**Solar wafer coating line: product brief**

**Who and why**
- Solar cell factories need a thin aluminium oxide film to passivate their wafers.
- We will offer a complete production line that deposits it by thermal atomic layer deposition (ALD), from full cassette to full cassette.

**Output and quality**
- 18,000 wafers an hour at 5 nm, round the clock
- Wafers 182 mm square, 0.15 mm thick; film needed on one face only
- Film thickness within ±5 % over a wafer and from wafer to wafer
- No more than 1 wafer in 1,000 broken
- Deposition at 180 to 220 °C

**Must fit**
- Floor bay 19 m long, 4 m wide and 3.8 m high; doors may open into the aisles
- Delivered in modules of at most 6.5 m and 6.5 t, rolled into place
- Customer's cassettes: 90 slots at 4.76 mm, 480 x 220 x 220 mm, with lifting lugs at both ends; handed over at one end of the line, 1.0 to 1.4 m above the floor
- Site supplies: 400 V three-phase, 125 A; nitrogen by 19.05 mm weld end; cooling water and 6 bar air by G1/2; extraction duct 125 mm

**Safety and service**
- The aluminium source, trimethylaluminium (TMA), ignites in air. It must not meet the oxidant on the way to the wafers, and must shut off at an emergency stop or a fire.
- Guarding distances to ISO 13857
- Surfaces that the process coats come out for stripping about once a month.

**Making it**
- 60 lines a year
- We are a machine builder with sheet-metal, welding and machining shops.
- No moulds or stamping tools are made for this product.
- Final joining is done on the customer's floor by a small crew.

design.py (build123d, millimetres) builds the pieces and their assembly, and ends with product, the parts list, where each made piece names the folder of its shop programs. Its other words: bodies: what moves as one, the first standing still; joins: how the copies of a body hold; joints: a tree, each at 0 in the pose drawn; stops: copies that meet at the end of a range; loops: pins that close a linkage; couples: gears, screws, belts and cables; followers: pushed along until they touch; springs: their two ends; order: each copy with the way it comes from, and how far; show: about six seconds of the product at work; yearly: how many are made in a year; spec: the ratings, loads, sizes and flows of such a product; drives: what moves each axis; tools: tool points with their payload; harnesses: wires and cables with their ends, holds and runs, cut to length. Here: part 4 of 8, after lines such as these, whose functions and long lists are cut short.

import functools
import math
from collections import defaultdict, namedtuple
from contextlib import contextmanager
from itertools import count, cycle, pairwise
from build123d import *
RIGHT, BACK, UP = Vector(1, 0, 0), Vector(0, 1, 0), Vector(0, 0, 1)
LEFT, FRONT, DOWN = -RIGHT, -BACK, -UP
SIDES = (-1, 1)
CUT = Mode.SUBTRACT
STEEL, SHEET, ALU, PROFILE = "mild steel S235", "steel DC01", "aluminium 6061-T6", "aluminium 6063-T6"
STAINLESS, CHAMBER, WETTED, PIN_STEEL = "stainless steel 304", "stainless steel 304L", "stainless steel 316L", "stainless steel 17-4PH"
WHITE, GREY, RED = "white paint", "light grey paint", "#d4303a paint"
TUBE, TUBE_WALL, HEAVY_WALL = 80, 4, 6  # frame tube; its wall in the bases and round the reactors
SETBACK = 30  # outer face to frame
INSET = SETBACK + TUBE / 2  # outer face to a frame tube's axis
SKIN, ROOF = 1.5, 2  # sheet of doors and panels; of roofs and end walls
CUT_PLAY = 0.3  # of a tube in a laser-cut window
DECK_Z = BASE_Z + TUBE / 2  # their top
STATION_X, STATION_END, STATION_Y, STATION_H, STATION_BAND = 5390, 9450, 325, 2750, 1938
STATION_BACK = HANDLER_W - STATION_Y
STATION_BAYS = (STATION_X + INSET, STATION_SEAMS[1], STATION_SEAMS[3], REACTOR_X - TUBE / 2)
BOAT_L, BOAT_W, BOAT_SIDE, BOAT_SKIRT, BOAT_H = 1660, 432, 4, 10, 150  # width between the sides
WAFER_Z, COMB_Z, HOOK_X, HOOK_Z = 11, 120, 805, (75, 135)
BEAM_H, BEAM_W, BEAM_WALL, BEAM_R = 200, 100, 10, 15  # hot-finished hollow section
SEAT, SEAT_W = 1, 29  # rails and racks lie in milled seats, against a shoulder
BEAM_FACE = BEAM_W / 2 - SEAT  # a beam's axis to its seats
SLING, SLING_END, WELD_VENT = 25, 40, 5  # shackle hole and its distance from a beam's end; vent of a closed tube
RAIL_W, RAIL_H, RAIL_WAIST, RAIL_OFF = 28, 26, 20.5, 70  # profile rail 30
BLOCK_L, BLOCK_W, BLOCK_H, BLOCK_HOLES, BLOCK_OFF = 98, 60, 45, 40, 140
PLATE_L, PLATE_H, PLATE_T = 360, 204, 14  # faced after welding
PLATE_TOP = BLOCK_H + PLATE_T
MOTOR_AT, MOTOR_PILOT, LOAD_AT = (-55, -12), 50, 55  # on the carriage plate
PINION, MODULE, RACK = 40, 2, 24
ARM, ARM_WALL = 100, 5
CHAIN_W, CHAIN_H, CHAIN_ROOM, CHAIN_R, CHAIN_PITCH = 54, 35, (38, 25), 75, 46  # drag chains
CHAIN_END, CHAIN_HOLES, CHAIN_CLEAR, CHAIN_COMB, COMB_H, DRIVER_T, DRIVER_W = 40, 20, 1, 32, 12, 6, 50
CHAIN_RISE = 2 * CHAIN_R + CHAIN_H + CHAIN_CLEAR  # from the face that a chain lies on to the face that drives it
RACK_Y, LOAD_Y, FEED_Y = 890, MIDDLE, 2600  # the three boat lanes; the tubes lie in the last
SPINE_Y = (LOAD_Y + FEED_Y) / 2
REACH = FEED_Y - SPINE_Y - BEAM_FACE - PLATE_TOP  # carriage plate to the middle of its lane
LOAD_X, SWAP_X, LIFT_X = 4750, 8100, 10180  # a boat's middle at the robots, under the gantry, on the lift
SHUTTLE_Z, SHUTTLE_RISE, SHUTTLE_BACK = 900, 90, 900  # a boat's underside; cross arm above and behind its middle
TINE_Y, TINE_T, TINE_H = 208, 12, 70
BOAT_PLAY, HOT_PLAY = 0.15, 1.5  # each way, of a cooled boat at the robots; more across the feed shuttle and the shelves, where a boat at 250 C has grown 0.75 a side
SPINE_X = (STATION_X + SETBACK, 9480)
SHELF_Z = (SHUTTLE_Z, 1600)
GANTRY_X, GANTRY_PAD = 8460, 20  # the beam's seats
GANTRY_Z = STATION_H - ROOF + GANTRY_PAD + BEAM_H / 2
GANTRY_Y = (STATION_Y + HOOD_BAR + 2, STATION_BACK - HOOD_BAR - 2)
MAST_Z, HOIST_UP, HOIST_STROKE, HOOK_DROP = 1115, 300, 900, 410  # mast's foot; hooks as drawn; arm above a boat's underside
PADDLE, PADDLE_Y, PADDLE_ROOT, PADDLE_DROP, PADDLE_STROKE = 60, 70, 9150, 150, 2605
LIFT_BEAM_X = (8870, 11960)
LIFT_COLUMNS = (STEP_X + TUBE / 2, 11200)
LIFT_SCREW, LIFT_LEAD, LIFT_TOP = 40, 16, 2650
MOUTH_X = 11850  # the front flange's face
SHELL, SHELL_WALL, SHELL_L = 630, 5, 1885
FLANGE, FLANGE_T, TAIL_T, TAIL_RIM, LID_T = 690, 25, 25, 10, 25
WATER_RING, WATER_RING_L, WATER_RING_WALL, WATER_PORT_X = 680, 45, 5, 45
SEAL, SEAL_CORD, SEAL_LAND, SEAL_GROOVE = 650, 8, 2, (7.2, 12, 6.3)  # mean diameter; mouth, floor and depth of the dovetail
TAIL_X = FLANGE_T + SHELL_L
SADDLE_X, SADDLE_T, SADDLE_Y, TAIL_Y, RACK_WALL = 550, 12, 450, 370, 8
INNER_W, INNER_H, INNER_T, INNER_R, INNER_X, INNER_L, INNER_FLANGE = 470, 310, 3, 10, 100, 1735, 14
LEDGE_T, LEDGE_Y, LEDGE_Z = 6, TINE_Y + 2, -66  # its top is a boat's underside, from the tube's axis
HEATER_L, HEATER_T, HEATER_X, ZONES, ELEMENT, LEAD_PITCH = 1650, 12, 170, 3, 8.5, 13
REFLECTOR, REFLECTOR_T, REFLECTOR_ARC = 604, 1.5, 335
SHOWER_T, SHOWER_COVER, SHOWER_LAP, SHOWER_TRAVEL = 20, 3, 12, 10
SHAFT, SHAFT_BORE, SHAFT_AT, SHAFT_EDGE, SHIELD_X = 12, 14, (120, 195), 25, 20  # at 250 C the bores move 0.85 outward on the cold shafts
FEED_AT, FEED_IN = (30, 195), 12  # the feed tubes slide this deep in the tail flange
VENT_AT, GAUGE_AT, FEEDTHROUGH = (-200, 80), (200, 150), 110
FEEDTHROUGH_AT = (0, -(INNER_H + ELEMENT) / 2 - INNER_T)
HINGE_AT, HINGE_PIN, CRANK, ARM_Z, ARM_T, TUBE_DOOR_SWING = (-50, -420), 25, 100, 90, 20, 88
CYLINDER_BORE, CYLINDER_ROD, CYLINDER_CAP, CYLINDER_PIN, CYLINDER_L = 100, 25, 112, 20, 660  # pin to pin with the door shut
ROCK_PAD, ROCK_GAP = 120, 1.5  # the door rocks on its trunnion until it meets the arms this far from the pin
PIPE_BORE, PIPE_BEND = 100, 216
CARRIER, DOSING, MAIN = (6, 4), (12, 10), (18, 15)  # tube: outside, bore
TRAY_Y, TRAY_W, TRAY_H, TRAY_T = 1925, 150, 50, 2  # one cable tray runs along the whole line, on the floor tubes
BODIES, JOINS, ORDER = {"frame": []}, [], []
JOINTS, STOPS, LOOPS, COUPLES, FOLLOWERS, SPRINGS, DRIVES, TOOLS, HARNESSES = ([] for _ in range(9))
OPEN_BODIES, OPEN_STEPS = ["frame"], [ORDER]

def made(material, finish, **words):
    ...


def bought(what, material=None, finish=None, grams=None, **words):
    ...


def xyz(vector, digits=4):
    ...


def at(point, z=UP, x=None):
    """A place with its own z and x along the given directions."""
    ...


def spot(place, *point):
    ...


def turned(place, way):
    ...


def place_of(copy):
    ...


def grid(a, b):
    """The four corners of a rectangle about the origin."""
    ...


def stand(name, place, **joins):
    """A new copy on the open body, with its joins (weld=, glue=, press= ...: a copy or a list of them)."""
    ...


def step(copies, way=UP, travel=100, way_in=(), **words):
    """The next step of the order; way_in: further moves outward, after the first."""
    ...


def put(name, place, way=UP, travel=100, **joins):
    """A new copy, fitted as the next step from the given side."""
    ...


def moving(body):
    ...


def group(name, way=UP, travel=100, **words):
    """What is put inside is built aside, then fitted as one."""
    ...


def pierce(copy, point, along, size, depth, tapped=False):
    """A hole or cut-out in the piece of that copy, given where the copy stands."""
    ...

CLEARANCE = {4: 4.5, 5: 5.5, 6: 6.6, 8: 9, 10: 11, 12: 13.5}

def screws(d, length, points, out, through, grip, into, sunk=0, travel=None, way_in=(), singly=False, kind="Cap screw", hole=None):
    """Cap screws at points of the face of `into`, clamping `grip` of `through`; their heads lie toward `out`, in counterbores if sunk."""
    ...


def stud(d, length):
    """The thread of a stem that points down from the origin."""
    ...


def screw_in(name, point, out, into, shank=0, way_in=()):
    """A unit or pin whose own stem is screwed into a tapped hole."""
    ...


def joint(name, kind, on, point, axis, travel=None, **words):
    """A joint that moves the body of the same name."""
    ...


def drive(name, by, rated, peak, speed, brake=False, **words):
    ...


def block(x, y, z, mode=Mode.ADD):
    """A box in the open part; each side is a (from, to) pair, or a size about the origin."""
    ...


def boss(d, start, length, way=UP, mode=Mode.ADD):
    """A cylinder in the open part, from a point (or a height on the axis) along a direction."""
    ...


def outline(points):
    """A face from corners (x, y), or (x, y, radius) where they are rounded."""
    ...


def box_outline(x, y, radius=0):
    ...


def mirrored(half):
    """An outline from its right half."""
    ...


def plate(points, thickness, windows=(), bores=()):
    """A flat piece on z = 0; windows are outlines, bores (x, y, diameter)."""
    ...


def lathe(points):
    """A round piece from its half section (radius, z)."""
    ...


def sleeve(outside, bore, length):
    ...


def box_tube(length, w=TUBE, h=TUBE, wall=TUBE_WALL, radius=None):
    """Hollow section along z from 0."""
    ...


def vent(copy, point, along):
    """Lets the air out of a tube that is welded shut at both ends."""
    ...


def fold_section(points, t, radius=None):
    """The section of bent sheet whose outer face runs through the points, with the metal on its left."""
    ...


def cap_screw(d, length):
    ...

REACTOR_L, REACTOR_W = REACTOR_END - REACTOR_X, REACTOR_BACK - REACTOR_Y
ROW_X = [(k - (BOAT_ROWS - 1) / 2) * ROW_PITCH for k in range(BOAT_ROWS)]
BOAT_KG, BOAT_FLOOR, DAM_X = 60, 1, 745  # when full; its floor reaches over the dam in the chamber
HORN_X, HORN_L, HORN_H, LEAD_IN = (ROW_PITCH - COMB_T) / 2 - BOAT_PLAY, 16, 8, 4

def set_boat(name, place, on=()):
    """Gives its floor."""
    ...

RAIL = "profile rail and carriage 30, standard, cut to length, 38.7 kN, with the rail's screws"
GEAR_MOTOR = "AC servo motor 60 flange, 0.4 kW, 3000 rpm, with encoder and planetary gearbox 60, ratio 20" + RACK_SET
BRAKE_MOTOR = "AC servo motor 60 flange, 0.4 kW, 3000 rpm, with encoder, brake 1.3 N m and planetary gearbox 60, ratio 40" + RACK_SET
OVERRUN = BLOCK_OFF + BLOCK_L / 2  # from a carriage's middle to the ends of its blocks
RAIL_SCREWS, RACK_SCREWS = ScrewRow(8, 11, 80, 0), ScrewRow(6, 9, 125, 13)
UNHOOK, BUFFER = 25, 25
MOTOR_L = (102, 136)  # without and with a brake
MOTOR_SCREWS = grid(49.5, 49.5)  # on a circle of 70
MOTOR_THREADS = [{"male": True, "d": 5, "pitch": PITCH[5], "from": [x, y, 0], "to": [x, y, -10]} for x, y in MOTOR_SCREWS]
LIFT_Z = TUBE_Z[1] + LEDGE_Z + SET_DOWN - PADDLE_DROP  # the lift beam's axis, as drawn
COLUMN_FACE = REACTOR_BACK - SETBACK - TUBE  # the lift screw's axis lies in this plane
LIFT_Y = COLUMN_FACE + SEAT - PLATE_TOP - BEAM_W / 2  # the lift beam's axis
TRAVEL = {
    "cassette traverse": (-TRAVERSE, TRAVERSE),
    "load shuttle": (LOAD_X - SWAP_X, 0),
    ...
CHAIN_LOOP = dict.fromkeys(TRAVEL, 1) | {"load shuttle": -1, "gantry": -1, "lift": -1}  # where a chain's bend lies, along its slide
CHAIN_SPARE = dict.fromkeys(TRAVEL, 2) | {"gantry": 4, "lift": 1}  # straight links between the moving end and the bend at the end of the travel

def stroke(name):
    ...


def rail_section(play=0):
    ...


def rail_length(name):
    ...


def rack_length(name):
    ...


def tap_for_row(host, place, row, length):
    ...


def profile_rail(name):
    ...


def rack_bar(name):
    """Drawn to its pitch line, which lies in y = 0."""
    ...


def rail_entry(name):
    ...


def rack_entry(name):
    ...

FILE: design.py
@rail_entry("gantry")
def make_gantry_rail():
    return profile_rail("gantry")


@rack_entry("gantry")
def make_gantry_rack():
    return rack_bar("gantry")


@rail_entry("hoist")
def make_hoist_rail():
    return profile_rail("hoist")


@rack_entry("hoist")
def make_hoist_rack():
    return rack_bar("hoist")


@rail_entry("lift")
def make_lift_rail():
    return profile_rail("lift")


@rail_entry("paddle")
def make_paddle_rail():
    return profile_rail("paddle")


@rack_entry("paddle")
def make_paddle_rack():
    return rack_bar("paddle")


def grease_nipple():
    return lathe([(0, -1), (4, -1), (4, 3), (2.4, 4), (3.25, 7), (2, 10), (0, 10)])


@bought(RAIL, "bearing steel", "ground steel", 880)
def make_rail_block():
    with BuildPart() as part:
        block(70, BLOCK_W, (6, BLOCK_H))
        block(BLOCK_L, BLOCK_W - 2, (6, BLOCK_H - 2))  # end caps with wipers
        with Locations(at((42, 1 - BLOCK_W / 2, 35), FRONT)):
            add(grease_nipple())
        extrude(rail_section(0.1), amount=BLOCK_L, both=True, mode=CUT)
    return part.part


def gear_motor(motor_length):
    """The flange lies on z = 0, the shaft points down. It is drawn in one piece with its four screws"""
    with BuildPart() as part:
        boss(MOTOR_PILOT - 0.03, 0, 7, DOWN)
        extrude(outline(box_outline(60, 60, 4)), amount=6)
        boss(58, 6, 70)
        extrude(Pos(0, 0, 76) * outline(box_outline(60, 60, 12)), amount=22 + motor_length)
        block(24, (30, 42), (motor_length + 50, motor_length + 90))  # socket housing
        boss(16.1, -7, 37, mode=CUT)
        with Locations([(x, y, 6) for x, y in MOTOR_SCREWS]):
            add(cap_screw(5, 16))
    return part.part


def gear_motor_shaft():
    """The gearbox's output with its pinion, drawn to the pitch circle."""
    tip = 2 - PLATE_TOP
    return lathe([(0, tip), (PINION / 2, tip), (PINION / 2, tip + RACK), (16, tip + RACK), (16, -PLATE_T - 2), (8, -PLATE_T - 2), (8, 30), (0, 30)])


@bought(GEAR_MOTOR, "aluminium and steel", "black paint", 2700, threads=MOTOR_THREADS)
def make_slide_motor():
    return gear_motor(MOTOR_L[0])


@bought(GEAR_MOTOR, "steel", "steel", 440)
def make_slide_motor_shaft():
    return gear_motor_shaft()


@bought(BRAKE_MOTOR, "aluminium and steel", "black paint", 3100, threads=MOTOR_THREADS)
def make_hoist_motor():
    return gear_motor(MOTOR_L[1])


@bought(BRAKE_MOTOR, "steel", "steel", 440)
def make_hoist_motor_shaft():
    return gear_motor_shaft()


@bought("stop pin 25 x 42 with rubber sleeve, M8", "steel", "black rubber", 110, threads=stud(8, 8))
def make_end_buffer():
    return lathe([(0, -8), (4, -8), (4, 0), (BUFFER / 2, 0), (BUFFER / 2, 42), (0, 42)])


@made(STEEL, GREY)
def make_carriage_plate():
    return plate(box_outline(PLATE_L, PLATE_H, 6), PLATE_T, bores=[(*MOTOR_AT, MOTOR_PILOT)])


def beam(length):
    return box_tube(length, BEAM_W, BEAM_H, BEAM_WALL, BEAM_R)


def arm_tube(length):
    return box_tube(length, ARM, ARM, ARM_WALL)


def sling_holes(copy, length):
    """A shackle hole in the narrow walls at each end of a beam."""
    place = place_of(copy)
    for z in (SLING_END, length - SLING_END):
        for side in SIDES:
            pierce(copy, spot(place, 0, side * BEAM_H / 2, z), turned(place, FRONT * side), SLING, BEAM_WALL)


def mill_seat(host, face, edge):
    """A seat along the whole of a beam or column, with its shoulder at the place's y = edge."""
    pierce(host, spot(face, 0, edge - SEAT_W / 2, SEAT), turned(face, DOWN), (SEAT_W, 2 * REACTOR_L), SEAT)


def chain_pose(name):
    """Where a chain's moving end and the axis of its bend lie as drawn, from its fixed end."""
    driven = -CHAIN_LOOP[name] * sum(TRAVEL[name]) / 2
    return driven, (driven + stroke(name) / 2 + CHAIN_END) / 2 + CHAIN_SPARE[name] * CHAIN_PITCH

def drag_chain(name):
    """Its fixed end lies about the origin on z = 0, its bend toward +x. The moving end stands where the slide is drawn."""
    (wide, high), axis, (driven, bend) = CHAIN_ROOM, CHAIN_R + CHAIN_H / 2, chain_pose(name)
    runs = ((0, axis - CHAIN_R), (driven, axis + CHAIN_R))
    links = [[(x + CHAIN_END / 2 + (k + 0.5) * CHAIN_PITCH, 0, z) for k in range(int((bend - x - CHAIN_END / 2) / CHAIN_PITCH))] for x, z in runs]
    links = [*map(Pos, links[0] + links[1]), *(Pos(bend, 0, axis) * Rot(0, angle, 0) * Pos(0, 0, CHAIN_R) for angle in range(18, 180, 36))]

    def band(h):
        with BuildSketch() as face:
            with Locations((bend, axis)):
                Circle(CHAIN_R + h / 2)
                Circle(CHAIN_R - h / 2, mode=CUT)
                Rectangle(2 * axis, 2 * axis, align=(Align.MAX, Align.CENTER), mode=CUT)
            for x, z in runs:
                add(outline(box_outline((x - CHAIN_END / 2, bend), (z - h / 2, z + h / 2))))
        return Plane.XZ * face.sketch

    with BuildPart() as part:
        extrude(band(CHAIN_H), amount=CHAIN_W / 2, both=True)
        extrude(band(high), amount=wide / 2, both=True, mode=CUT)
        with Locations(links):
            Box(0.6 * CHAIN_PITCH, wide, 1.5 * CHAIN_H, mode=CUT)  # between the cross bars
            Cylinder(6, CHAIN_W, rotation=(90, 0, 0), mode=CUT)  # pivots
        for (x, z), way in zip(runs, (1, -1)):  # the brackets are open toward each other
            block((x - CHAIN_END / 2, x + CHAIN_END / 2), wide, (z, z + way * CHAIN_H), CUT)
        for side in SIDES:
            boss(CLEARANCE[5], (driven + side * CHAIN_HOLES / 2, 0, axis + CHAIN_R), CHAIN_H, mode=CUT)
        block((-CHAIN_COMB - 12, -CHAIN_END / 2), CHAIN_W, (0, COMB_H))  # strain relief
        block((-CHAIN_COMB - 12, -CHAIN_END / 2), wide, (0, COMB_H - 4), CUT)
    return part.part


def chain_entry(name):
    return bought(f"drag chain 25 x 38 inside, R {CHAIN_R}, travel {stroke(name):.0f}", "PA6-GF30", "black plastic", round(0.8 * (stroke(name) / 2 + 400)))


@chain_entry("cassette traverse")
def make_cassette_traverse_drag_chain():
    return drag_chain("cassette traverse")


@chain_entry("load shuttle")
def make_load_shuttle_drag_chain():
    return drag_chain("load shuttle")


@chain_entry("feed shuttle")
def make_feed_shuttle_drag_chain():
    return drag_chain("feed shuttle")


@chain_entry("gantry")
def make_gantry_drag_chain():
    return drag_chain("gantry")


@chain_entry("hoist")
def make_hoist_drag_chain():
    return drag_chain("hoist")


@chain_entry("lift")
def make_lift_drag_chain():
    return drag_chain("lift")


@chain_entry("paddle")
def make_paddle_drag_chain():
    return drag_chain("paddle")


TROUGH_L, TROUGH_W, TROUGH_T, TROUGH_OVER = 1850, 100, 3, 100  # it ends this far beyond the travel
CHAIN_IN_TROUGH = BEAM_FACE - TUBE / 2 + BLOCK_H + PLATE_T / 2  # from its web: under the edge of a shuttle's carriage plate
CHAIN_ON_BEAM, GANTRY_TROUGH = -41, -44  # from the seats: the middle of a chain on a beam's narrow side; the web under the gantry


@made(STEEL, GREY)
def make_chain_trough():
    """The chain lies on z = 0; the web is welded on by its back at y = 0 or its top edge."""
    with BuildPart() as part:
        section = fold_section([(0, CHAIN_RISE + (PLATE_H - BEAM_H) / 2), (0, -TROUGH_T), (TROUGH_W, -TROUGH_T), (TROUGH_W, 25)], TROUGH_T)
        extrude(Plane.YZ * section, amount=TROUGH_L / 2, both=True)
    return part.part


@made(STEEL, GREY)
def make_chain_driver():
    """Reaches from the carriage plate over the beam's narrow side."""
    top, back = BEAM_H / 2 + CHAIN_RISE + DRIVER_T, PLATE_TOP + DRIVER_T
    with BuildPart() as part:
        extrude(Plane.YZ * fold_section([(top, CHAIN_ON_BEAM - CHAIN_W / 2), (top, back), (PLATE_H / 2 - 30, back)], DRIVER_T, 8), amount=DRIVER_W / 2, both=True)
    return part.part


@made(STEEL, GREY)
def make_gantry_chain_tab():
    return plate(box_outline(DRIVER_W, (0, BLOCK_H - 3)), DRIVER_T)


def fit_trough(name, face, web, hosts):
    """Hangs under a slide on an upright face, its web at the place's z = web. Gives the trough and the point where the chain would be driven as drawn."""
    floor = face * Pos(0, PLATE_H / 2 + CHAIN_RISE, web) * Rot(90, 0, 0)
    middle = sum(TRAVEL[name]) / 2 + CHAIN_LOOP[name] * ((stroke(name) - TROUGH_L) / 2 + TROUGH_OVER)
    return put("Chain trough", floor * Pos(middle, 0, 0), turned(face, UP), weld=hosts), spot(floor, 0, CHAIN_IN_TROUGH, 0)


def fit_chain(name, point, along, up, host, way_in=()):
    """Screws down a slide's chain in the middle of the travel; `point` lies on the host under the driver as drawn. Gives the places of the moving end's screws."""
    place = at(point + along * sum(TRAVEL[name]) / 2, up, along * CHAIN_LOOP[name])
    chain = stand(f"{name.capitalize()} drag chain", place)
    step([chain], turned(place, RIGHT), 20, way_in)
    screws(6, 16, [spot(place, side * CHAIN_HOLES / 2, 0, 0) for side in SIDES], up, chain, (CHAIN_H - CHAIN_ROOM[1]) / 2, host, travel=45)
    return [(point + along * (side * CHAIN_HOLES / 2) + up * CHAIN_RISE, up) for side in SIDES]


def tap_for_chain(driver, places):
    for point, along in places:
        pierce(driver, point, along, 5, 10, tapped=True)


def fit_rail(name, face, host, travel=40):
    """A rail along the place's x, and the two blocks of the slide `name`, whose middle is the place."""
    start, out = TRAVEL[name][0] - OVERRUN, turned(face, UP)
    mill_seat(host, face, RAIL_W / 2)
    rail = stand(f"{name.capitalize()} rail", face * Pos(start, 0, 0))
    with moving(name):
        blocks = [stand("Rail block", face * Pos(side * BLOCK_OFF, 0, 0)) for side in SIDES]
    step([rail, *blocks], out, travel)
    tap_for_row(host, place_of(rail), RAIL_SCREWS, rail_length(name))
    return blocks


def fit_buffer(name, face, host, blocks, end):
    buffer = screw_in("End buffer", spot(face, TRAVEL[name][end] + SIDES[end] * (OVERRUN + BUFFER / 2), 0, 0), turned(face, UP), host, BLOCK_H)
    STOPS.append({"joint": name, "at": TRAVEL[name][end], "between": [blocks[end], buffer]})


def screw_to_blocks(carriage, blocks):
    for copy in blocks:
        place = place_of(copy)
        screws(8, 25, [spot(place, x, y, BLOCK_H) for x, y in grid(BLOCK_HOLES, BLOCK_HOLES)], turned(place, UP), carriage, PLATE_T, copy, travel=36, singly=True)


@contextmanager
def rack_slide(name, face, host, sides=(-1,), motor="Slide motor", ratio=20, socket=0, **words):
    """A driven slide on the face of a beam. What is put inside is welded up with the carriage plate, which it is given. `socket` turns the motor."""
    on, out = OPEN_BODIES[-1], turned(face, UP)
    blocks = [copy for side in sides for copy in fit_rail(name, face * Pos(0, side * RAIL_OFF, 0), host)]
    line = face * Pos(TRAVEL[name][0] + MOTOR_AT[0] - PINION, MOTOR_AT[1] + PINION / 2, 0)
    mill_seat(host, line, RACK - MODULE)
    rack = put(f"{name.capitalize()} rack", line, out, 60)
    tap_for_row(host, line, RACK_SCREWS, rack_length(name))
    for end in (0, 1):
        fit_buffer(name, face * Pos(0, -RAIL_OFF, 0), host, blocks, end)
    axle = face * Pos(*MOTOR_AT, 0)
    with moving(name):
        with group(f"{name} carriage", out, 60):
            yield (base := put("Carriage plate", face * Pos(0, 0, BLOCK_H)))
            case = stand(motor, axle * Pos(0, 0, PLATE_TOP) * Rot(0, 0, socket))
            with moving(f"{name} pinion"):
                shaft = stand(f"{motor} shaft", axle * Pos(0, 0, PLATE_TOP))
            step([case, shaft], out, 70)
            for x, y in MOTOR_SCREWS:
                pierce(base, spot(axle, x, y, PLATE_TOP), -out, 5, PLATE_T, tapped=True)
        screw_to_blocks(base, blocks)
    joint(name, "slide", on, face.position, turned(face, RIGHT), TRAVEL[name], **words)
    joint(f"{name} pinion", "hinge", name, axle.position, out)
    COUPLES.append({"follows": f"{name} pinion", "drive": name, "ratio": 360 / (math.pi * PINION), "between": [shaft, rack], "unit": True})
    newtons = round(1.27 * ratio * 0.9 / (PINION / 2000), -1)  # 1.27 N m at the motor
    drive(name, (case, shaft), newtons, 2 * newtons, int(3000 / 60 / ratio * math.pi * PINION), brake=motor == "Hoist motor")


# ======== Shuttles, cooling shelves and gantry
ARM_Z_SHUTTLE = SHUTTLE_Z + SHUTTLE_RISE
MAST_TOP = GANTRY_Z + BEAM_H / 2 - 10
HOOK_T, HOOK_PLAY = 12, 1  # a hot boat's sides still reach the floor of the hooks
BEARER_END = 725


@made(STEEL, GREY)
def make_spine_beam():
    return beam(SPINE_X[1] - SPINE_X[0])


@made(STEEL, GREY)
def make_shuttle_arm():
    return arm_tube(REACH + TINE_Y + TINE_T)


def bearer_edge():
    """The top of a tine or shelf bar. Two horns centre the boat between its middle combs, which move away from them as it grows."""
    near = HORN_X - HORN_L
    return mirrored([(HORN_X, 0), (HORN_X, 2.5), (HORN_X - LEAD_IN, HORN_H), (near + LEAD_IN, HORN_H), (near, 0)])


@made(STAINLESS, "stainless")
def make_shuttle_tine():
    tip, back, half = BEARER_END, -SHUTTLE_BACK, ARM / 2 + 15
    return plate([(tip, -30), (tip, 0), *bearer_edge(), (back + half, 0), (back + half, SHUTTLE_RISE + half, 12), (back - half, SHUTTLE_RISE + half, 12), (back - half, -TINE_H, 30), (-200, -TINE_H)],
                 TINE_T, [box_outline((back - ARM / 2, back + ARM / 2 + CUT_PLAY), (SHUTTLE_RISE - ARM / 2 - CUT_PLAY, SHUTTLE_RISE + ARM / 2), 2 * ARM_WALL - 2)])


@made(STEEL, WHITE)
def make_frame_stub():
    """Upright it is a leg of the spine; level, an arm of the shelves."""
    return box_tube(ARM_Z_SHUTTLE - BEAM_H / 2 - DECK_Z, wall=HEAVY_WALL)


@made(STAINLESS, "stainless")
def make_shelf_bar():
    tip = BEARER_END
    return plate([(tip, -TINE_H), (tip, 0), *bearer_edge(), (-tip, 0), (-tip, -TINE_H)], TINE_T)


@made(STEEL, GREY)
def make_gantry_pad():
    return plate(box_outline(BEAM_W + 20, 56), GANTRY_PAD)


@made(STEEL, GREY)
def make_gantry_beam():
    return beam(GANTRY_Y[1] - GANTRY_Y[0])


@made(STEEL, GREY)
def make_gantry_mast():
    return beam(MAST_TOP - MAST_Z)


@made(STEEL, GREY)
def make_hoist_arm():
    return arm_tube(REACH - ARM / 2)


@made(STEEL, GREY)
def make_spreader():
    return arm_tube(2 * HOOK_X - HOOK_T)


@made(STAINLESS, "stainless")
def make_hook_plate():
    """Two hooks that enter the windows of the boat's sides toward +y; their vees centre it."""
    top, half, seat = HOOK_Z[1], ARM / 2 + 8, BOAT_SIDE / 2 + HOOK_PLAY
    near, far = ([(y - 50, 230), (y - 50, top - 30, 10), (y + 16, top - 30, 4), (y + 16, top + 8), (y + 9, top + 8), (y + seat, top), (y - seat, top), (y - 8, top + 8), (y - 8, 230)]
                 for y in (side * (BOAT_W + BOAT_SIDE) / 2 for side in SIDES))
    return plate([(-half, HOOK_DROP + half), (near[0][0], 280), *near[1:], *far[:-1], (far[-1][0], 280), (half, HOOK_DROP + half)], HOOK_T,
                 [[(-190, 270, 8), (140, 270, 8), (80, 335, 8), (-115, 335, 8)]])


def fit_shuttles(cabinet):
    legs = [put("Frame stub", Pos(STATION_BAYS[k], SPINE_Y, DECK_Z), weld=cabinet["floor"][k]) for k in (0, 2, 3)]
    vent(legs[0], (STATION_BAYS[0] + TUBE / 2, SPINE_Y, DECK_Z + 40), LEFT)
    spine = put("Spine beam", at((SPINE_X[0], SPINE_Y, ARM_Z_SHUTTLE), RIGHT), weld=legs)
    sling_holes(spine, SPINE_X[1] - SPINE_X[0])
    shuttles = (("load shuttle", LOAD_X, LOAD_Y, FRONT), ("feed shuttle", SWAP_X, FEED_Y, BACK))
    faces = [at(Vector(x, SPINE_Y, ARM_Z_SHUTTLE) + out * BEAM_FACE - out.cross(UP) * (SHUTTLE_BACK + LOAD_AT), out, out.cross(UP)) for _, x, _, out in shuttles]
    troughs = [fit_trough(name, face, TUBE / 2 - BEAM_FACE, legs[1:]) for (name, *_), face in zip(shuttles, faces)]
    for (name, x, y, out), face, (trough, point) in zip(shuttles, faces, troughs):
        ahead, track = out.cross(UP), TINE_Y - HOT_PLAY * (x == LOAD_X)  # only cooled boats go to the robots
        chain_end = fit_chain(name, point, ahead, UP, trough)
        with rack_slide(name, face, spine) as carriage:
            tap_for_chain(carriage, chain_end)
            arm = put("Shuttle arm", face * Pos(LOAD_AT, 0, PLATE_TOP), out, weld=carriage)
            tines = [put("Shuttle tine", at(Vector(x, y, SHUTTLE_Z) + out * (side * track + TINE_T / 2), -out, ahead), out, 2 * TINE_Y + 30, weld=arm) for side in SIDES]
        if x == LOAD_X:
            with moving(name):
                set_boat("boat at the robots", Pos(x, y, SHUTTLE_Z), tines)
        else:
            TOOLS.append({"on": tines[1], "at": (x, y + TINE_Y, SHUTTLE_Z), "payload_kg": BOAT_KG})


def fit_shelves(cabinet):
    for z in SHELF_Z:
        arms = [put("Frame stub", at((STATION_BAYS[k], STATION_Y + SETBACK + TUBE, z - TINE_H - TUBE / 2), BACK), BACK, weld=cabinet["posts"][k]) for k in (3, 2)]
        for side in SIDES:
            put("Shelf bar", at((SWAP_X, RACK_Y + side * TINE_Y + TINE_T / 2, z), FRONT), weld=arms)


def fit_beam_chain(name, face, host):
    """A chain on the narrow side of a slide's own beam."""
    return fit_chain(name, spot(face, 0, BEAM_H / 2, CHAIN_ON_BEAM), turned(face, RIGHT), turned(face, BACK), host)


def fit_gantry(cabinet):
    x = GANTRY_X + BEAM_FACE
    pads = [put("Gantry pad", Pos(x, y, STATION_H - ROOF), weld=tube) for y, tube in zip((STATION_Y + INSET, STATION_BACK - INSET), cabinet["tops"])]
    mast_x, mast_y = GANTRY_X - PLATE_TOP - BEAM_H / 2, LOAD_Y + REACH + PLATE_TOP + BEAM_FACE
    face = at((GANTRY_X, mast_y - LOAD_AT, GANTRY_Z), LEFT, BACK)
    with group("gantry beam", UP, 2 * BEAM_H):
        bridge = put("Gantry beam", at((x, GANTRY_Y[0], GANTRY_Z), BACK), weld=pads)
        sling_holes(bridge, GANTRY_Y[1] - GANTRY_Y[0])
        trough, point = fit_trough("gantry", face, GANTRY_TROUGH, bridge)
        chain_end = fit_chain("gantry", point, BACK, UP, trough)
    with rack_slide("gantry", face, bridge, SIDES, after={"hoist": SHUTTLE_Z + HOIST_UP - SHELF_Z[1] - UNHOOK}) as carriage:
        mast = put("Gantry mast", at((mast_x, mast_y, MAST_Z), UP, BACK), LEFT, weld=carriage)
        sling_holes(mast, MAST_TOP - MAST_Z)
        tap_for_chain(put("Gantry chain tab", face * at((0, PLATE_H / 2 - DRIVER_T, BLOCK_H), BACK), RIGHT, weld=carriage), chain_end)
    boat = Pos(SWAP_X, LOAD_Y, SHUTTLE_Z + HOIST_UP)  # where a boat would hang
    face = at((mast_x, mast_y - BEAM_FACE, boat.position.Z + HOOK_DROP + LOAD_AT), FRONT, DOWN)
    with moving("gantry"):
        chain_end = fit_beam_chain("hoist", face, mast)
        with rack_slide("hoist", face, mast, motor="Hoist motor", ratio=40) as carriage:
            arm = put("Hoist arm", face * Pos(LOAD_AT, 0, PLATE_TOP), FRONT, weld=carriage)
            tap_for_chain(put("Chain driver", face, FRONT, 20, weld=carriage), chain_end)
            spreader = put("Spreader", boat * at((HOOK_T / 2 - HOOK_X, 0, HOOK_DROP), RIGHT), FRONT, weld=arm)
            for side in SIDES:
                put("Hook plate", boat * at((side * HOOK_X - HOOK_T / 2, 0, 0), RIGHT), RIGHT * side, weld=spreader)
    vent(arm, spot(face, LOAD_AT - ARM / 2, 0, PLATE_TOP + ARM), DOWN)
    vent(spreader, spot(boat, 0, 0, HOOK_DROP + ARM / 2), DOWN)
    TOOLS.append({"on": spreader, "at": xyz(spot(boat, 0, 0, HOOK_DROP - ARM / 2)), "payload_kg": BOAT_KG})


# ======== Lift and paddle
BALL_SCREW = "heavy ball screw and nut 40 x 16, ground, thread 2270, 52 kN"
LIFT_MOTOR = "AC servo motor 130 flange, 3 kW, 2000 rpm, with encoder and brake 16 N m"
HEAD_TUBE, STOOL_H, NUT_BRACKET, FIXED_T, FLOATING_T = 160, 120, 20, 30, 27
THREAD_Z = (DECK_Z + STOOL_H + FLOATING_T, LIFT_TOP - FIXED_T)
HEAD_L, HEAD_WALL, HEAD_BORES = LIFT_COLUMNS[1] - LIFT_COLUMNS[0] - TUBE, 10, ((75, FRONT), (110, BACK), (80, LEFT))  # bearing, motor, window
STOOL_T, NUT_SLOT = 6, 63.5
STOP_GAP = 5  # from the paddle's stop to a cold boat; a hot one comes 3.1 nearer
LIFT_BUFFER = LIFT_Z + TRAVEL["lift"][0] - BEAM_H / 2 - DECK_Z


@made(STEEL, WHITE)
def make_lift_head():
    """Spans the columns: the fixed bearing hangs under it, the motor stands on it, a window reaches the coupling."""
    with BuildPart() as part:
        add(box_tube(HEAD_L, HEAD_TUBE, HEAD_TUBE, HEAD_WALL))
        for d, way in HEAD_BORES:
            boss(d, HEAD_L / 2, HEAD_TUBE, way, CUT)
    return part.part


@made(STEEL, GREY)
def make_screw_stool():
    with BuildPart() as part:
        extrude(Plane.XZ * fold_section(mirrored([(115, STOOL_T), (65, STOOL_T), (65, STOOL_H)]), STOOL_T, 8), amount=65, both=True)
    return part.part


@bought(BALL_SCREW, "bearing steel", "ground steel", 21000)
def make_lift_screw():
    top = THREAD_Z[1] - THREAD_Z[0]
    return lathe([(0, -21), (14.98, -21), (14.98, 0), (LIFT_SCREW / 2, 0), (LIFT_SCREW / 2, top), (14.98, top), (14.98, top + 80), (12, top + 80), (12, top + 120), (0, top + 120)])


@bought(BALL_SCREW, "bearing steel", "ground steel", 1900)
def make_lift_nut():
    bore = LIFT_SCREW / 2 + 0.1
    with BuildPart() as part:
        add(lathe([(bore, -14), (46.5, -14), (46.5, 0), (31.5, 0), (31.5, 91), (bore, 91)]))
        with Locations(at((0, 46.5, -7), BACK)):
            add(grease_nipple())
    return part.part


@bought("fixed screw support FK30 with paired angular contact bearings and lock nut", "steel", "blackened steel", 2300)
def make_fixed_bearing():
    with BuildPart() as part:
        extrude(outline(box_outline(93, 93, 10)), amount=-FIXED_T)
        boss(74.95, 0, 32)
        boss(45, 32, 16)
        boss(30, -FIXED_T, 100, mode=CUT)
    return part.part


@bought("floating screw support FF30 with ball bearing 6206", "steel", "blackened steel", 1100)
def make_floating_bearing():
    return plate(box_outline(93, 93, 10), FLOATING_T - 2, bores=[(0, 0, 30)])


@bought("bellows coupling 56 x 70, bores 24, 60 N m, with clamp hub at each end", "aluminium", "aluminium", 420)
def make_lift_coupling():
    return lathe([(12, 0), (28, 0), (28, 22), (25, 22), (25, 48), (28, 48), (28, 70), (12, 70)])


@bought(LIFT_MOTOR, "aluminium and steel", "black paint", 13000)
def make_lift_motor():
    with BuildPart() as part:
        boss(109.95, 0, 6, DOWN)
        extrude(outline(box_outline(130, 130, 8)), amount=12)
        extrude(outline(mirrored([(26, -65), (65, -26), (65, 26), (26, 65)])), amount=200)
        boss(90, 200, 36)
        block(30, (-85, -60), (150, 190))  # socket housing
        boss(24.1, -6, 66, mode=CUT)
    return part.part


@bought(LIFT_MOTOR, "steel C45", "steel", 440)
def make_lift_motor_shaft():
    return lathe(box_outline((0, 12), (-65, 60)))


@bought("rubber buffer 60 x 90, M10", "steel", "black rubber", 420, threads=stud(10, 10))
def make_lift_buffer():
    return lathe([(0, -10), (5, -10), (5, 0), (28, 0), (22, LIFT_BUFFER), (0, LIFT_BUFFER)])


@made(STEEL, GREY)
def make_lift_beam():
    return beam(LIFT_BEAM_X[1] - LIFT_BEAM_X[0])


@made(STEEL, GREY)
def make_lift_plate():
    return plate(box_outline(PLATE_L, TUBE - 6, 6), PLATE_T)


@made(STEEL, GREY)
def make_nut_bracket():
    """Open toward the back, so that the beam goes on from the front."""
    with BuildPart() as part:
        block(140, (LIFT_Y + BEAM_W / 2 - COLUMN_FACE, 12), NUT_BRACKET)
        boss(NUT_SLOT, -NUT_BRACKET, 2 * NUT_BRACKET, mode=CUT)
        block(NUT_SLOT, (0, 12), NUT_BRACKET, CUT)
    return part.part


@made(STEEL, GREY)
def make_lift_chain_arm():
    return plate(box_outline(DRIVER_W, (0, COLUMN_FACE + (TUBE + CHAIN_W - BEAM_W) / 2 - LIFT_Y)), DRIVER_T)


@made(STAINLESS, "stainless")
def make_paddle_riser():
    return plate(box_outline(ARM - 20, 2 * PADDLE_Y + PADDLE + 20), PADDLE_DROP - PADDLE - ARM / 2)


@made(STAINLESS, "stainless")
def make_paddle_tube():
    return box_tube(LIFT_X + ROW_X[-1] + 41 - PADDLE_ROOT + ARM / 2, PADDLE, PADDLE, 4, 6)


@made(STAINLESS, "stainless")
def make_paddle_stop():
    """Ties the tubes together, and keeps the boat on them at a hard stop."""
    with BuildPart() as part:
        block((-40, 0), 2 * PADDLE_Y + PADDLE - 20, (0, HORN_H))
        chamfer(part.edges().filter_by(Axis.Y).group_by(Axis.Z)[-1].sort_by(Axis.X)[-1], LEAD_IN)
    return part.part


def fit_lift(cabinet):
    columns, x = cabinet["posts"][1][1:3], sum(LIFT_COLUMNS) / 2
    axis, seat_z, bolts = Pos(x, COLUMN_FACE, 0), LIFT_Z - NUT_BRACKET / 2, grid(67, 67)
    head = put("Lift head", at((LIFT_COLUMNS[0] + TUBE / 2, COLUMN_FACE, LIFT_TOP + HEAD_TUBE / 2), RIGHT), FRONT, weld=columns)
    with group("lift screw", path=[(0, 0, -100), (0, -300, 0)]):
        with moving("lift screw"):
            screw = stand("Lift screw", axis * Pos(0, 0, THREAD_Z[0]))
        with moving("lift"):
            nut = stand("Lift nut", axis * Pos(0, 0, seat_z))
        step([screw, nut])
        fixed = put("Fixed bearing", axis * Pos(0, 0, LIFT_TOP), UP, 130)
        floating = put("Floating bearing", axis * Pos(0, 0, DECK_Z + STOOL_H), DOWN)
    screws(10, 40, [spot(axis, *p, LIFT_TOP) for p in bolts], DOWN, fixed, FIXED_T, head)
    stool = put("Screw stool", axis * Pos(0, 10, DECK_Z), FRONT, 200)
    screws(8, 12, [spot(axis, side * 97, TUBE / 2, DECK_Z) for side in SIDES], UP, stool, STOOL_T, cabinet["bases"][1])
    screws(10, 40, [spot(axis, *p, DECK_Z + STOOL_H) for p in bolts], UP, floating, FLOATING_T - 2, stool)
    top = axis * Pos(0, 0, LIFT_TOP + HEAD_TUBE)
    with moving("lift screw"):
        coupling = put("Lift coupling", axis * Pos(0, 0, LIFT_TOP + 58), UP, 120, clamp=screw)
        shaft = stand("Lift motor shaft", top)
    JOINS.append([coupling, shaft, "clamp"])
    motor = stand("Lift motor", top)
    step([motor, shaft], UP, 68)
    screws(8, 25, [spot(top, *p, 0) for p in grid(102.5, 102.5)], UP, motor, 12, head, travel=255)
    faces = [at((column, COLUMN_FACE + SEAT, LIFT_Z), FRONT, UP) for column in LIFT_COLUMNS]
    blocks = [fit_rail("lift", face, column, 150) for face, column in zip(faces, columns)]
    for face, column, pair, rib in zip(faces, columns, blocks, cabinet["floor"]):
        fit_buffer("lift", face, column, pair, 1)
        buffer = screw_in("Lift buffer", (face.position.X, LIFT_Y, DECK_Z), UP, rib, 2 * TRAY_H)
    chain_end = fit_chain("lift", Vector(LIFT_COLUMNS[1] - TUBE / 2, COLUMN_FACE + TUBE / 2, LIFT_Z), UP, LEFT, columns[1])
    with moving("lift"):
        with group("lift beam", path=[(0, -60, 0), (-150, 0, 0), (0, -90, 0)]):
            girder = put("Lift beam", at((LIFT_BEAM_X[0], LIFT_Y, LIFT_Z), RIGHT))
            sling_holes(girder, LIFT_BEAM_X[1] - LIFT_BEAM_X[0])
            tap_for_chain(put("Lift chain arm", at((chain_end[0][0].X, LIFT_Y + BEAM_W / 2, LIFT_Z), LEFT, UP), BACK, weld=girder), chain_end)
            plates = [put("Lift plate", face * Pos(0, 0, BLOCK_H), BACK, weld=girder) for face in faces]
            bracket = put("Nut bracket", axis * Pos(0, 0, LIFT_Z), BACK, weld=girder)
        for carriage, pair in zip(plates, blocks):
            screw_to_blocks(carriage, pair)
        screws(8, 25, [spot(axis * Rot(0, 0, angle), 39, 0, seat_z) for angle in (0, 180, 225, 315)], DOWN, nut, 14, bracket, travel=120)
        face = at((PADDLE_ROOT - LOAD_AT, LIFT_Y - BEAM_FACE, LIFT_Z), FRONT)
        chain_end = fit_beam_chain("paddle", face, girder)
        with rack_slide("paddle", face, girder, SIDES, socket=90, after={"tube 2 door": TUBE_DOOR_SWING}) as carriage:  # plug and cable stay under the feed shuttle's tines
            arm = put("Shuttle arm", face * Pos(LOAD_AT, 0, PLATE_TOP), FRONT, weld=carriage)
            tap_for_chain(put("Chain driver", face, FRONT, 20, weld=carriage), chain_end)
            riser = put("Paddle riser", Pos(PADDLE_ROOT, FEED_Y, LIFT_Z + ARM / 2), weld=arm)
            tubes = [put("Paddle tube", at((PADDLE_ROOT - ARM / 2, FEED_Y + side * PADDLE_Y, LIFT_Z + PADDLE_DROP - PADDLE / 2), RIGHT), weld=riser) for side in SIDES]
            boat = Pos(LIFT_X, FEED_Y, LIFT_Z + PADDLE_DROP)
            stop = put("Paddle stop", boat * Pos(-BOAT_L / 2 - STOP_GAP, 0, 0), weld=tubes)
    with moving("boat"):
        floor = set_boat("boat on the paddle", boat)
    joint("boat", "slide", "paddle", boat.position, RIGHT, (-STOP_GAP, PADDLE_STROKE), lifts_off=True, comes_out=True, after={"tube 2 door": TUBE_DOOR_SWING})  # it stays on the ledges as the paddle withdraws
    STOPS.append({"joint": "boat", "at": -STOP_GAP, "between": [floor, stop]})
    joint("lift", "slide", "frame", faces[0].position, UP, TRAVEL["lift"])
    joint("lift screw", "hinge", "frame", top.position, UP)
    STOPS.append({"joint": "lift", "at": TRAVEL["lift"][0], "between": [girder, buffer]})
    COUPLES.append({"follows": "lift screw", "drive": "lift", "ratio": -360 / LIFT_LEAD, "between": [screw, nut], "unit": True})
    drive("lift", (motor, shaft), 5000, 12000, 200, brake=True)  # 14.3 N m on a lead of 16
    TOOLS.append({"on": tubes[0], "at": (LIFT_X, FEED_Y - PADDLE_Y, LIFT_Z + PADDLE_DROP), "payload_kg": BOAT_KG})


# ======== Reactors. Round pieces lie along z, from the mouth to the tail; y is up
SHAFT_PLACES = grid(2 * SHAFT_AT[0], 2 * SHAFT_AT[1])
FEED_PLACES = [(side * FEED_AT[0], FEED_AT[1]) for side in SIDES]  # TMA, oxidant
INNER_OUT = (INNER_W + 2 * INNER_T, INNER_H + 2 * INNER_T, INNER_R + INNER_T)
INNER_START = INNER_X + INNER_FLANGE
INNER_TAIL_T, LUG_X, BUSH, BUSH_COLLAR, CLEVIS_GAP, CLEVIS_H = 6, 286, 30, 3, 40.4, 70
HINGE_PLAY = 1.5  # for the welded arms: the upper one carries the door, the lower one runs free
HINGE_W, HINGE_H, LUG_T, CLEVIS_W, CLEVIS_NOSE, CLEVIS_THROAT = 60, 2 * (ARM_Z - BUSH_COLLAR) - HINGE_PLAY, 15, 50, 20, 25
FEED_SOCKET, FEED_SOCKET_L, FEED_SEAL = DOSING[0] + 2, FEED_IN + 9, (20, 8)  # a feed tube touches only its seal, and has room to grow when hot
TAIL_BUSH, TAIL_BUSH_IN = (105, 95, 26), 20  # outside, bore, length; depth of its seat
SPIGOT, SPIGOT_BORE, SPIGOT_FLAT, SPIGOT_COLLAR, SPIGOT_PORT, SPIGOT_PORT_Z = TAIL_BUSH[1] - 0.6, 84, 45, 10, 25, 28  # 0.25 of play is left at 250 C
SPIGOT_OUT, SPIGOT_NOSE = 30, (3.5, 10)  # beyond the tail flange; its taper lifts the chamber off the skid before the leads and feed tubes enter
SKID_W, SKID_BODY, SKID_CLEAR, SKID_SCREW = 120, 160, 2.5, 110  # the skid hangs clear of the shell, also when hot
LUG_SLOT, LUG_SLIDE = SHAFT + 0.2, 1.5  # at 250 C the inner flange moves 1.06 outward on each pin
WEB_T, WEB_Y = 10, (60, 380)
SPRING, SPRING_WIRE, SPRING_COILS, SPRING_FREE = 20, 2.2, 12, 87  # 90 N each with the door shut
SPRING_L = INNER_X - SHOWER_T - SHOWER_COVER - SHIELD_X
ROD_EYE = (HINGE_AT[0] - CRANK, HINGE_AT[1] - CRANK)
CYLINDER_EYE = (ROD_EYE[0] + CYLINDER_L, ROD_EYE[1])


@made(CHAMBER, "stainless")
def make_chamber_shell():
    return sleeve(SHELL, SHELL - 2 * SHELL_WALL, SHELL_L)


def seal_groove():
    """A dovetail with blunt corners: it keeps the O-ring when the door opens."""
    mouth, floor, deep = SEAL_GROOVE
    return [(SEAL / 2 + x, z) for x, z in mirrored([(mouth / 2, 0), (floor / 2, deep - SEAL_LAND), (floor / 2, deep)])]


@made(CHAMBER, "stainless")
def make_front_flange():
    with BuildPart() as part:
        boss(FLANGE, 0, FLANGE_T)
        extrude(outline(box_outline((HINGE_AT[1] - HINGE_W / 2 - 8, 0), HINGE_H + HINGE_PLAY, 6)), amount=FLANGE_T)  # ear for the hinge
        boss(SHELL - 2 * SHELL_WALL, 0, FLANGE_T, mode=CUT)
        add(lathe(seal_groove()), mode=CUT)
    return part.part


@bought(f"O-ring {SEAL - SEAL_CORD} x {SEAL_CORD}, FKM", "rubber FKM", "black rubber", 190)
def make_door_seal():
    with BuildPart() as part:
        Torus(SEAL / 2, SEAL_CORD / 2)
    return part.part


@made(CHAMBER, "stainless")
def make_cooling_ring():
    """With flange and shell it closes the water channel behind the seal."""
    inner, outer, deep = (SHELL + CUT_PLAY) / 2, WATER_RING / 2, WATER_RING_L - WATER_RING_WALL
    return lathe([(outer - WATER_RING_WALL, 0), (outer, 0), (outer, WATER_RING_L), (inner, WATER_RING_L), (inner, deep), (outer - WATER_RING_WALL, deep)])


@made(CHAMBER, "stainless")
def make_chamber_saddle():
    near, far, high = ROD_EYE[1] - 40, SADDLE_Y + 25, FLANGE / 2
    return plate([(far, -110, 20), (far, 110, 20), (150, high, 60), (-150, high, 60), (near, 110, 20), (near, -110, 20), (-150, -high, 60), (150, -high, 60)], SADDLE_T,
                 bores=[(0, 0, SHELL + CUT_PLAY), *((side * 330, 150, SLING) for side in SIDES)])


@made(CHAMBER, "stainless")
def make_tail_flange():
    with BuildPart() as part:
        boss(SHELL + 2 * TAIL_RIM, 0, TAIL_T)
        extrude(outline(box_outline(2 * TAIL_Y + 50, 140, 15)), amount=TAIL_T)
        boss(PIPE_BORE, 0, TAIL_T, mode=CUT)
        boss(FEEDTHROUGH, (*FEEDTHROUGH_AT, 0), TAIL_T, mode=CUT)
        for x, y in (VENT_AT, GAUGE_AT):
            boss(DOSING[1], (x, y, 0), TAIL_T, mode=CUT)
        boss(TAIL_BUSH[0], 0, TAIL_BUSH_IN, mode=CUT)
        for x, y in FEED_PLACES:
            for d, deep in ((DOSING[0], TAIL_T), (FEED_SOCKET, FEED_SOCKET_L), FEED_SEAL):
                boss(d, (x, y, 0), deep, mode=CUT)
    return part.part


@bought("carbon-graphite plain bush 95 x 105 x 26, dry-running vacuum grade, 400 C", "graphite", "black plastic", 75)
def make_tail_bush():
    """Carries the inner chamber's tail, 850 N at 0.35 MPa, and lets it grow by 6.7."""
    with BuildPart() as part:
        add(sleeve(*TAIL_BUSH))
        chamfer(part.edges().filter_by(GeomType.CIRCLE), 1)
    return part.part


@bought("spring-energised PTFE rod seal 12 x 20 x 8 in a stainless case, 260 C", "PTFE", "white plastic", 5)
def make_feed_seal():
    (d, length), bore = FEED_SEAL, DOSING[0] / 2
    return lathe([(bore + 2.5, 0), (d / 2, 0), (d / 2, length), (bore, length), (bore, length / 2)])


@made(CHAMBER, "stainless")
def make_chamber_lug():
    with BuildPart() as part:
        boss(SHELL - 2 * SHELL_WALL, 0, LUG_T)
        block((LUG_X - 16, SHELL), 60, (0, LUG_T), Mode.INTERSECT)
    return part.part


@made(CHAMBER, "stainless")
def make_hinge_block():
    """Carries both bushes of the door's hinge in one bore."""
    with BuildPart() as part:
        block((-HINGE_W / 2, -HINGE_AT[0]), HINGE_W, HINGE_H)
        Hole(BUSH / 2)
        chamfer(part.edges().filter_by(GeomType.CIRCLE), 1)
    return part.part


@made(CHAMBER, "stainless")
def make_cylinder_clevis():
    with BuildPart() as part:
        block((-CLEVIS_NOSE, SADDLE_X - CYLINDER_EYE[0]), CLEVIS_W, CLEVIS_H)
        block((-CLEVIS_NOSE, CLEVIS_THROAT), CLEVIS_W, CLEVIS_GAP, CUT)
        boss(CYLINDER_PIN, 0, CLEVIS_GAP, mode=CUT)
    return part.part


@made(WETTED, "stainless")
def make_inner_chamber_half():
    with BuildPart() as part:
        extrude(fold_section(mirrored([(INNER_OUT[0] / 2, 0), (INNER_OUT[0] / 2, INNER_OUT[1] / 2)]), INNER_T, INNER_R), amount=INNER_L)
    return part.part


@made(WETTED, "stainless")
def make_boat_ledge():
    """The two ledges wall the gas duct under the boat, from the shower plate on; their ends turn toward each other and dam it."""
    dam, y = LIFT_X + PADDLE_STROKE + DAM_X - MOUTH_X - INNER_START, LEDGE_Y + LEDGE_T / 2
    with BuildPart() as part:
        extrude(fold_section([(dam, 0), (dam, y), (SEAT - INNER_FLANGE, y)], LEDGE_T, 2 * LEDGE_T), amount=(INNER_H / 2 + LEDGE_Z) / 2, both=True)
    return part.part


@made(WETTED, "stainless")
def make_inner_flange():
    """The shower plate seats on it; its two ports feed the plate. It hangs on two pins, in slots that centre it cold and let it grow."""
    with BuildPart() as part:
        with BuildSketch():
            RectangleRounded(INNER_W + 40, INNER_H + 40, 30)
            RectangleRounded(2 * LUG_X + 28, 60, 10)
            with Locations((0, FEED_AT[1] - 10)):
                RectangleRounded(2 * FEED_AT[0] + 60, 70, 10)
            RectangleRounded(INNER_W, INNER_H, INNER_R, mode=CUT)
            with Locations(FEED_PLACES):
                Circle(5, mode=CUT)
            with GridLocations(2 * LUG_X - LUG_SLIDE, 0, 2, 1):
                SlotCenterToCenter(LUG_SLIDE, LUG_SLOT, mode=CUT)
        extrude(amount=INNER_FLANGE)
    return part.part


@made(WETTED, "stainless")
def make_inner_tail_plate():
    """It lies within the chamber's outline, so that the heater jacket slides off over it."""
    w, h, radius = INNER_OUT
    return plate(box_outline(w - 2, h - 2, radius - 1), INNER_TAIL_T, bores=[(0, 0, SPIGOT_BORE)])

@made(WETTED, "stainless")
def make_chamber_skid():
    """Carries the chamber along the shell, holds feed tubes and heater leads in line with their sockets, and has a hole for a sling. It unscrews to free the heater jacket."""
    with BuildPart() as part:
        with BuildSketch():
            Circle(SHELL / 2 - SHELL_WALL - SKID_CLEAR)
            Rectangle(SKID_W, SHELL, align=(Align.CENTER, Align.MAX), mode=Mode.INTERSECT)
            RectangleRounded(SKID_BODY, 2 * (FEED_AT[1] + 20), 10)
            with Locations(FEED_PLACES):
                Circle(FEED_SOCKET / 2, mode=CUT)
            with Locations((0, FEED_AT[1] - 5)):
                Circle(SLING / 2, mode=CUT)
            with Locations(FEEDTHROUGH_AT):
                SlotCenterToCenter(2 * ZONES * LEAD_PITCH, ELEMENT + 2 * CUT_PLAY, mode=CUT)
            Circle((SPIGOT + CUT_PLAY) / 2, mode=CUT)
        extrude(amount=INNER_TAIL_T)
    return part.part


@made(WETTED, "stainless")
def make_pumping_spigot():
    """Slides in the tail bush as the chamber grows; through its flat and its two ports the outer chamber is pumped, and the gauge reads the process."""
    length, (taper, nose) = TAIL_X + TAIL_T + SPIGOT_OUT - INNER_START - INNER_L - INNER_TAIL_T, SPIGOT_NOSE
    with BuildPart() as part:
        add(lathe([(SPIGOT_BORE / 2, 0), (SPIGOT / 2, 0), (SPIGOT / 2, length - nose), (SPIGOT / 2 - taper, length), (SPIGOT_BORE / 2, length)]))
        block(SPIGOT, (SPIGOT_FLAT, SPIGOT), (SPIGOT_COLLAR, length), CUT)
        boss(SPIGOT_PORT, (-SPIGOT, 0, SPIGOT_PORT_Z), 2 * SPIGOT, RIGHT, CUT)
    return part.part


@made(WETTED, "stainless")
def make_feed_tube():
    return sleeve(*DOSING, TAIL_X + FEED_IN - INNER_START)


COLD_END, LEAD_END = HEATER_X + HEATER_L + 20, TAIL_X + TAIL_T + 25  # the elements' round ends reach into the feedthrough's terminal box


def element_run(zone):
    """Twelve legs to and fro round the chamber; both leads run along its floor to the tail."""
    a, b = ((size + ELEMENT) / 2 for size in INNER_OUT[:2])
    near, far = (HEATER_X + (zone + end) * HEATER_L / ZONES - 15 * SIDES[end] for end in (0, 1))
    legs = mirrored([((zone + 1) * LEAD_PITCH, -b), (170, -b), (a, -70), (a, 70), (180, b), (60, b)])
    corners = [(*legs[0], COLD_END)]
    for k, (start, end) in enumerate(pairwise(legs)):
        edge = [(math.copysign(a, start[0]), math.copysign(b, start[1]))] * (start[0] != end[0] and start[1] != end[1])
        corners += [(*point, far if k % 2 else near) for point in (start, *edge, end)]
    return [*corners, (*legs[-1], COLD_END)]


@bought("heater jacket 400 V 12 kW, three zones of square sheathed elements 8.5 with round cold ends, probe with a thermocouple and a cut-out for each, with its clamp bands", STAINLESS, "dark grey steel", 26000)
def make_heater_jacket():
    w, h, radius = INNER_OUT
    with BuildPart() as part:
        with Locations([(0, 0, HEATER_X + (k + 0.5) * HEATER_L / (2 * ZONES) - 10) for k in range(2 * ZONES)]):
            add(plate(box_outline(w + 2 * HEATER_T, h + 2 * HEATER_T, radius + HEATER_T), 20, [box_outline(w - 0.04, h - 0.04, radius - 1)]))
        for zone in range(ZONES):
            run = element_run(zone)
            with BuildLine():
                FilletPolyline(*run, radius=radius + ELEMENT / 2 - 0.25)
            with BuildSketch(Plane(run[0])):
                Rectangle(ELEMENT, ELEMENT)
            sweep()
            for end in (run[0], run[-1]):
                boss(ELEMENT, end, LEAD_END - COLD_END)
        boss(ELEMENT, (*FEEDTHROUGH_AT, HEATER_X), LEAD_END - HEATER_X)
    return part.part


@made(CHAMBER, "stainless")
def make_heat_reflector():
    """Keeps the elements' heat from the shell; it is open below for the inner chamber's skid."""
    section = outline(box_outline((REFLECTOR / 2 - REFLECTOR_T, REFLECTOR / 2), (0, TAIL_X - INNER_START - LUG_T)))
    with BuildPart() as part:
        revolve(Plane.YZ * section, -Axis.Z, REFLECTOR_ARC)
    return part.part


@made(CHAMBER, "stainless")
def make_tube_door():
    return lathe([(0, -LID_T), (FLANGE / 2 - 2, -LID_T), (FLANGE / 2, 2 - LID_T), (FLANGE / 2, 0), (0, 0)])


@made(CHAMBER, "stainless")
def make_door_trunnion():
    """The arms push the door at its middle through this block, so that it beds evenly on its seal."""
    side = 2 * (-HINGE_AT[0] - LID_T)
    with BuildPart() as part:
        block(side, side, 2 * ARM_Z - HINGE_PLAY)
        Hole(HINGE_PIN / 2)
        chamfer(part.edges().filter_by(GeomType.CIRCLE), 1)
    return part.part


@made(CHAMBER, "stainless")
def make_door_arm_web():
    """Makes one stiff yoke of the two arms."""
    return plate(box_outline(WEB_Y, 2 * ARM_Z), WEB_T)


ARM_PINS = ((0, 0), (-CRANK, -CRANK), (0, -HINGE_AT[1]))  # hinge, crank, trunnion


def door_arm(bores):
    """About the hinge: the long leg carries the door, the short one is the cylinder's crank."""
    half, middle = -HINGE_AT[0] - LID_T, -HINGE_AT[1]
    pad, (near, far) = half - ROCK_GAP, (middle + side * ROCK_PAD for side in SIDES)
    with BuildPart() as part:
        with BuildSketch():
            Circle(30)
            add(outline([(-half, 0), (half - 6, 0), (half - 6, near - 20), (pad, near), (pad, far), (0, far), (-half - 8, middle), (-half - 15, 200)]))
            SlotCenterPoint((-CRANK / 2, -CRANK / 2), (-CRANK, -CRANK), 2 * HINGE_PIN)
            for x, y in bores:
                with Locations((x, y)):
                    Circle(HINGE_PIN / 2, mode=CUT)
        extrude(amount=ARM_T)
    return part.part


@made(CHAMBER, "stainless")
def make_upper_door_arm():
    return door_arm(ARM_PINS)


@made(CHAMBER, "stainless")
def make_lower_door_arm():
    return door_arm([])


@bought("flanged sintered bronze bush 25 x 30 x 23", "sintered bronze", "bronze", 45)
def make_hinge_bush():
    bore = HINGE_PIN / 2
    return lathe([(bore, -ARM_T), (BUSH / 2, -ARM_T), (BUSH / 2, 0), (20, 0), (20, BUSH_COLLAR - 0.1), (bore, BUSH_COLLAR - 0.1)])


PIN_HEAD, PIN_PLAY, RELIEF, SHAFT_VENT = 6, 0.05, 2, (2, 4)  # a relief is two pitches wide; the vent's bore, and its height over the shoulder


def pin_flats(d):
    return d + 5
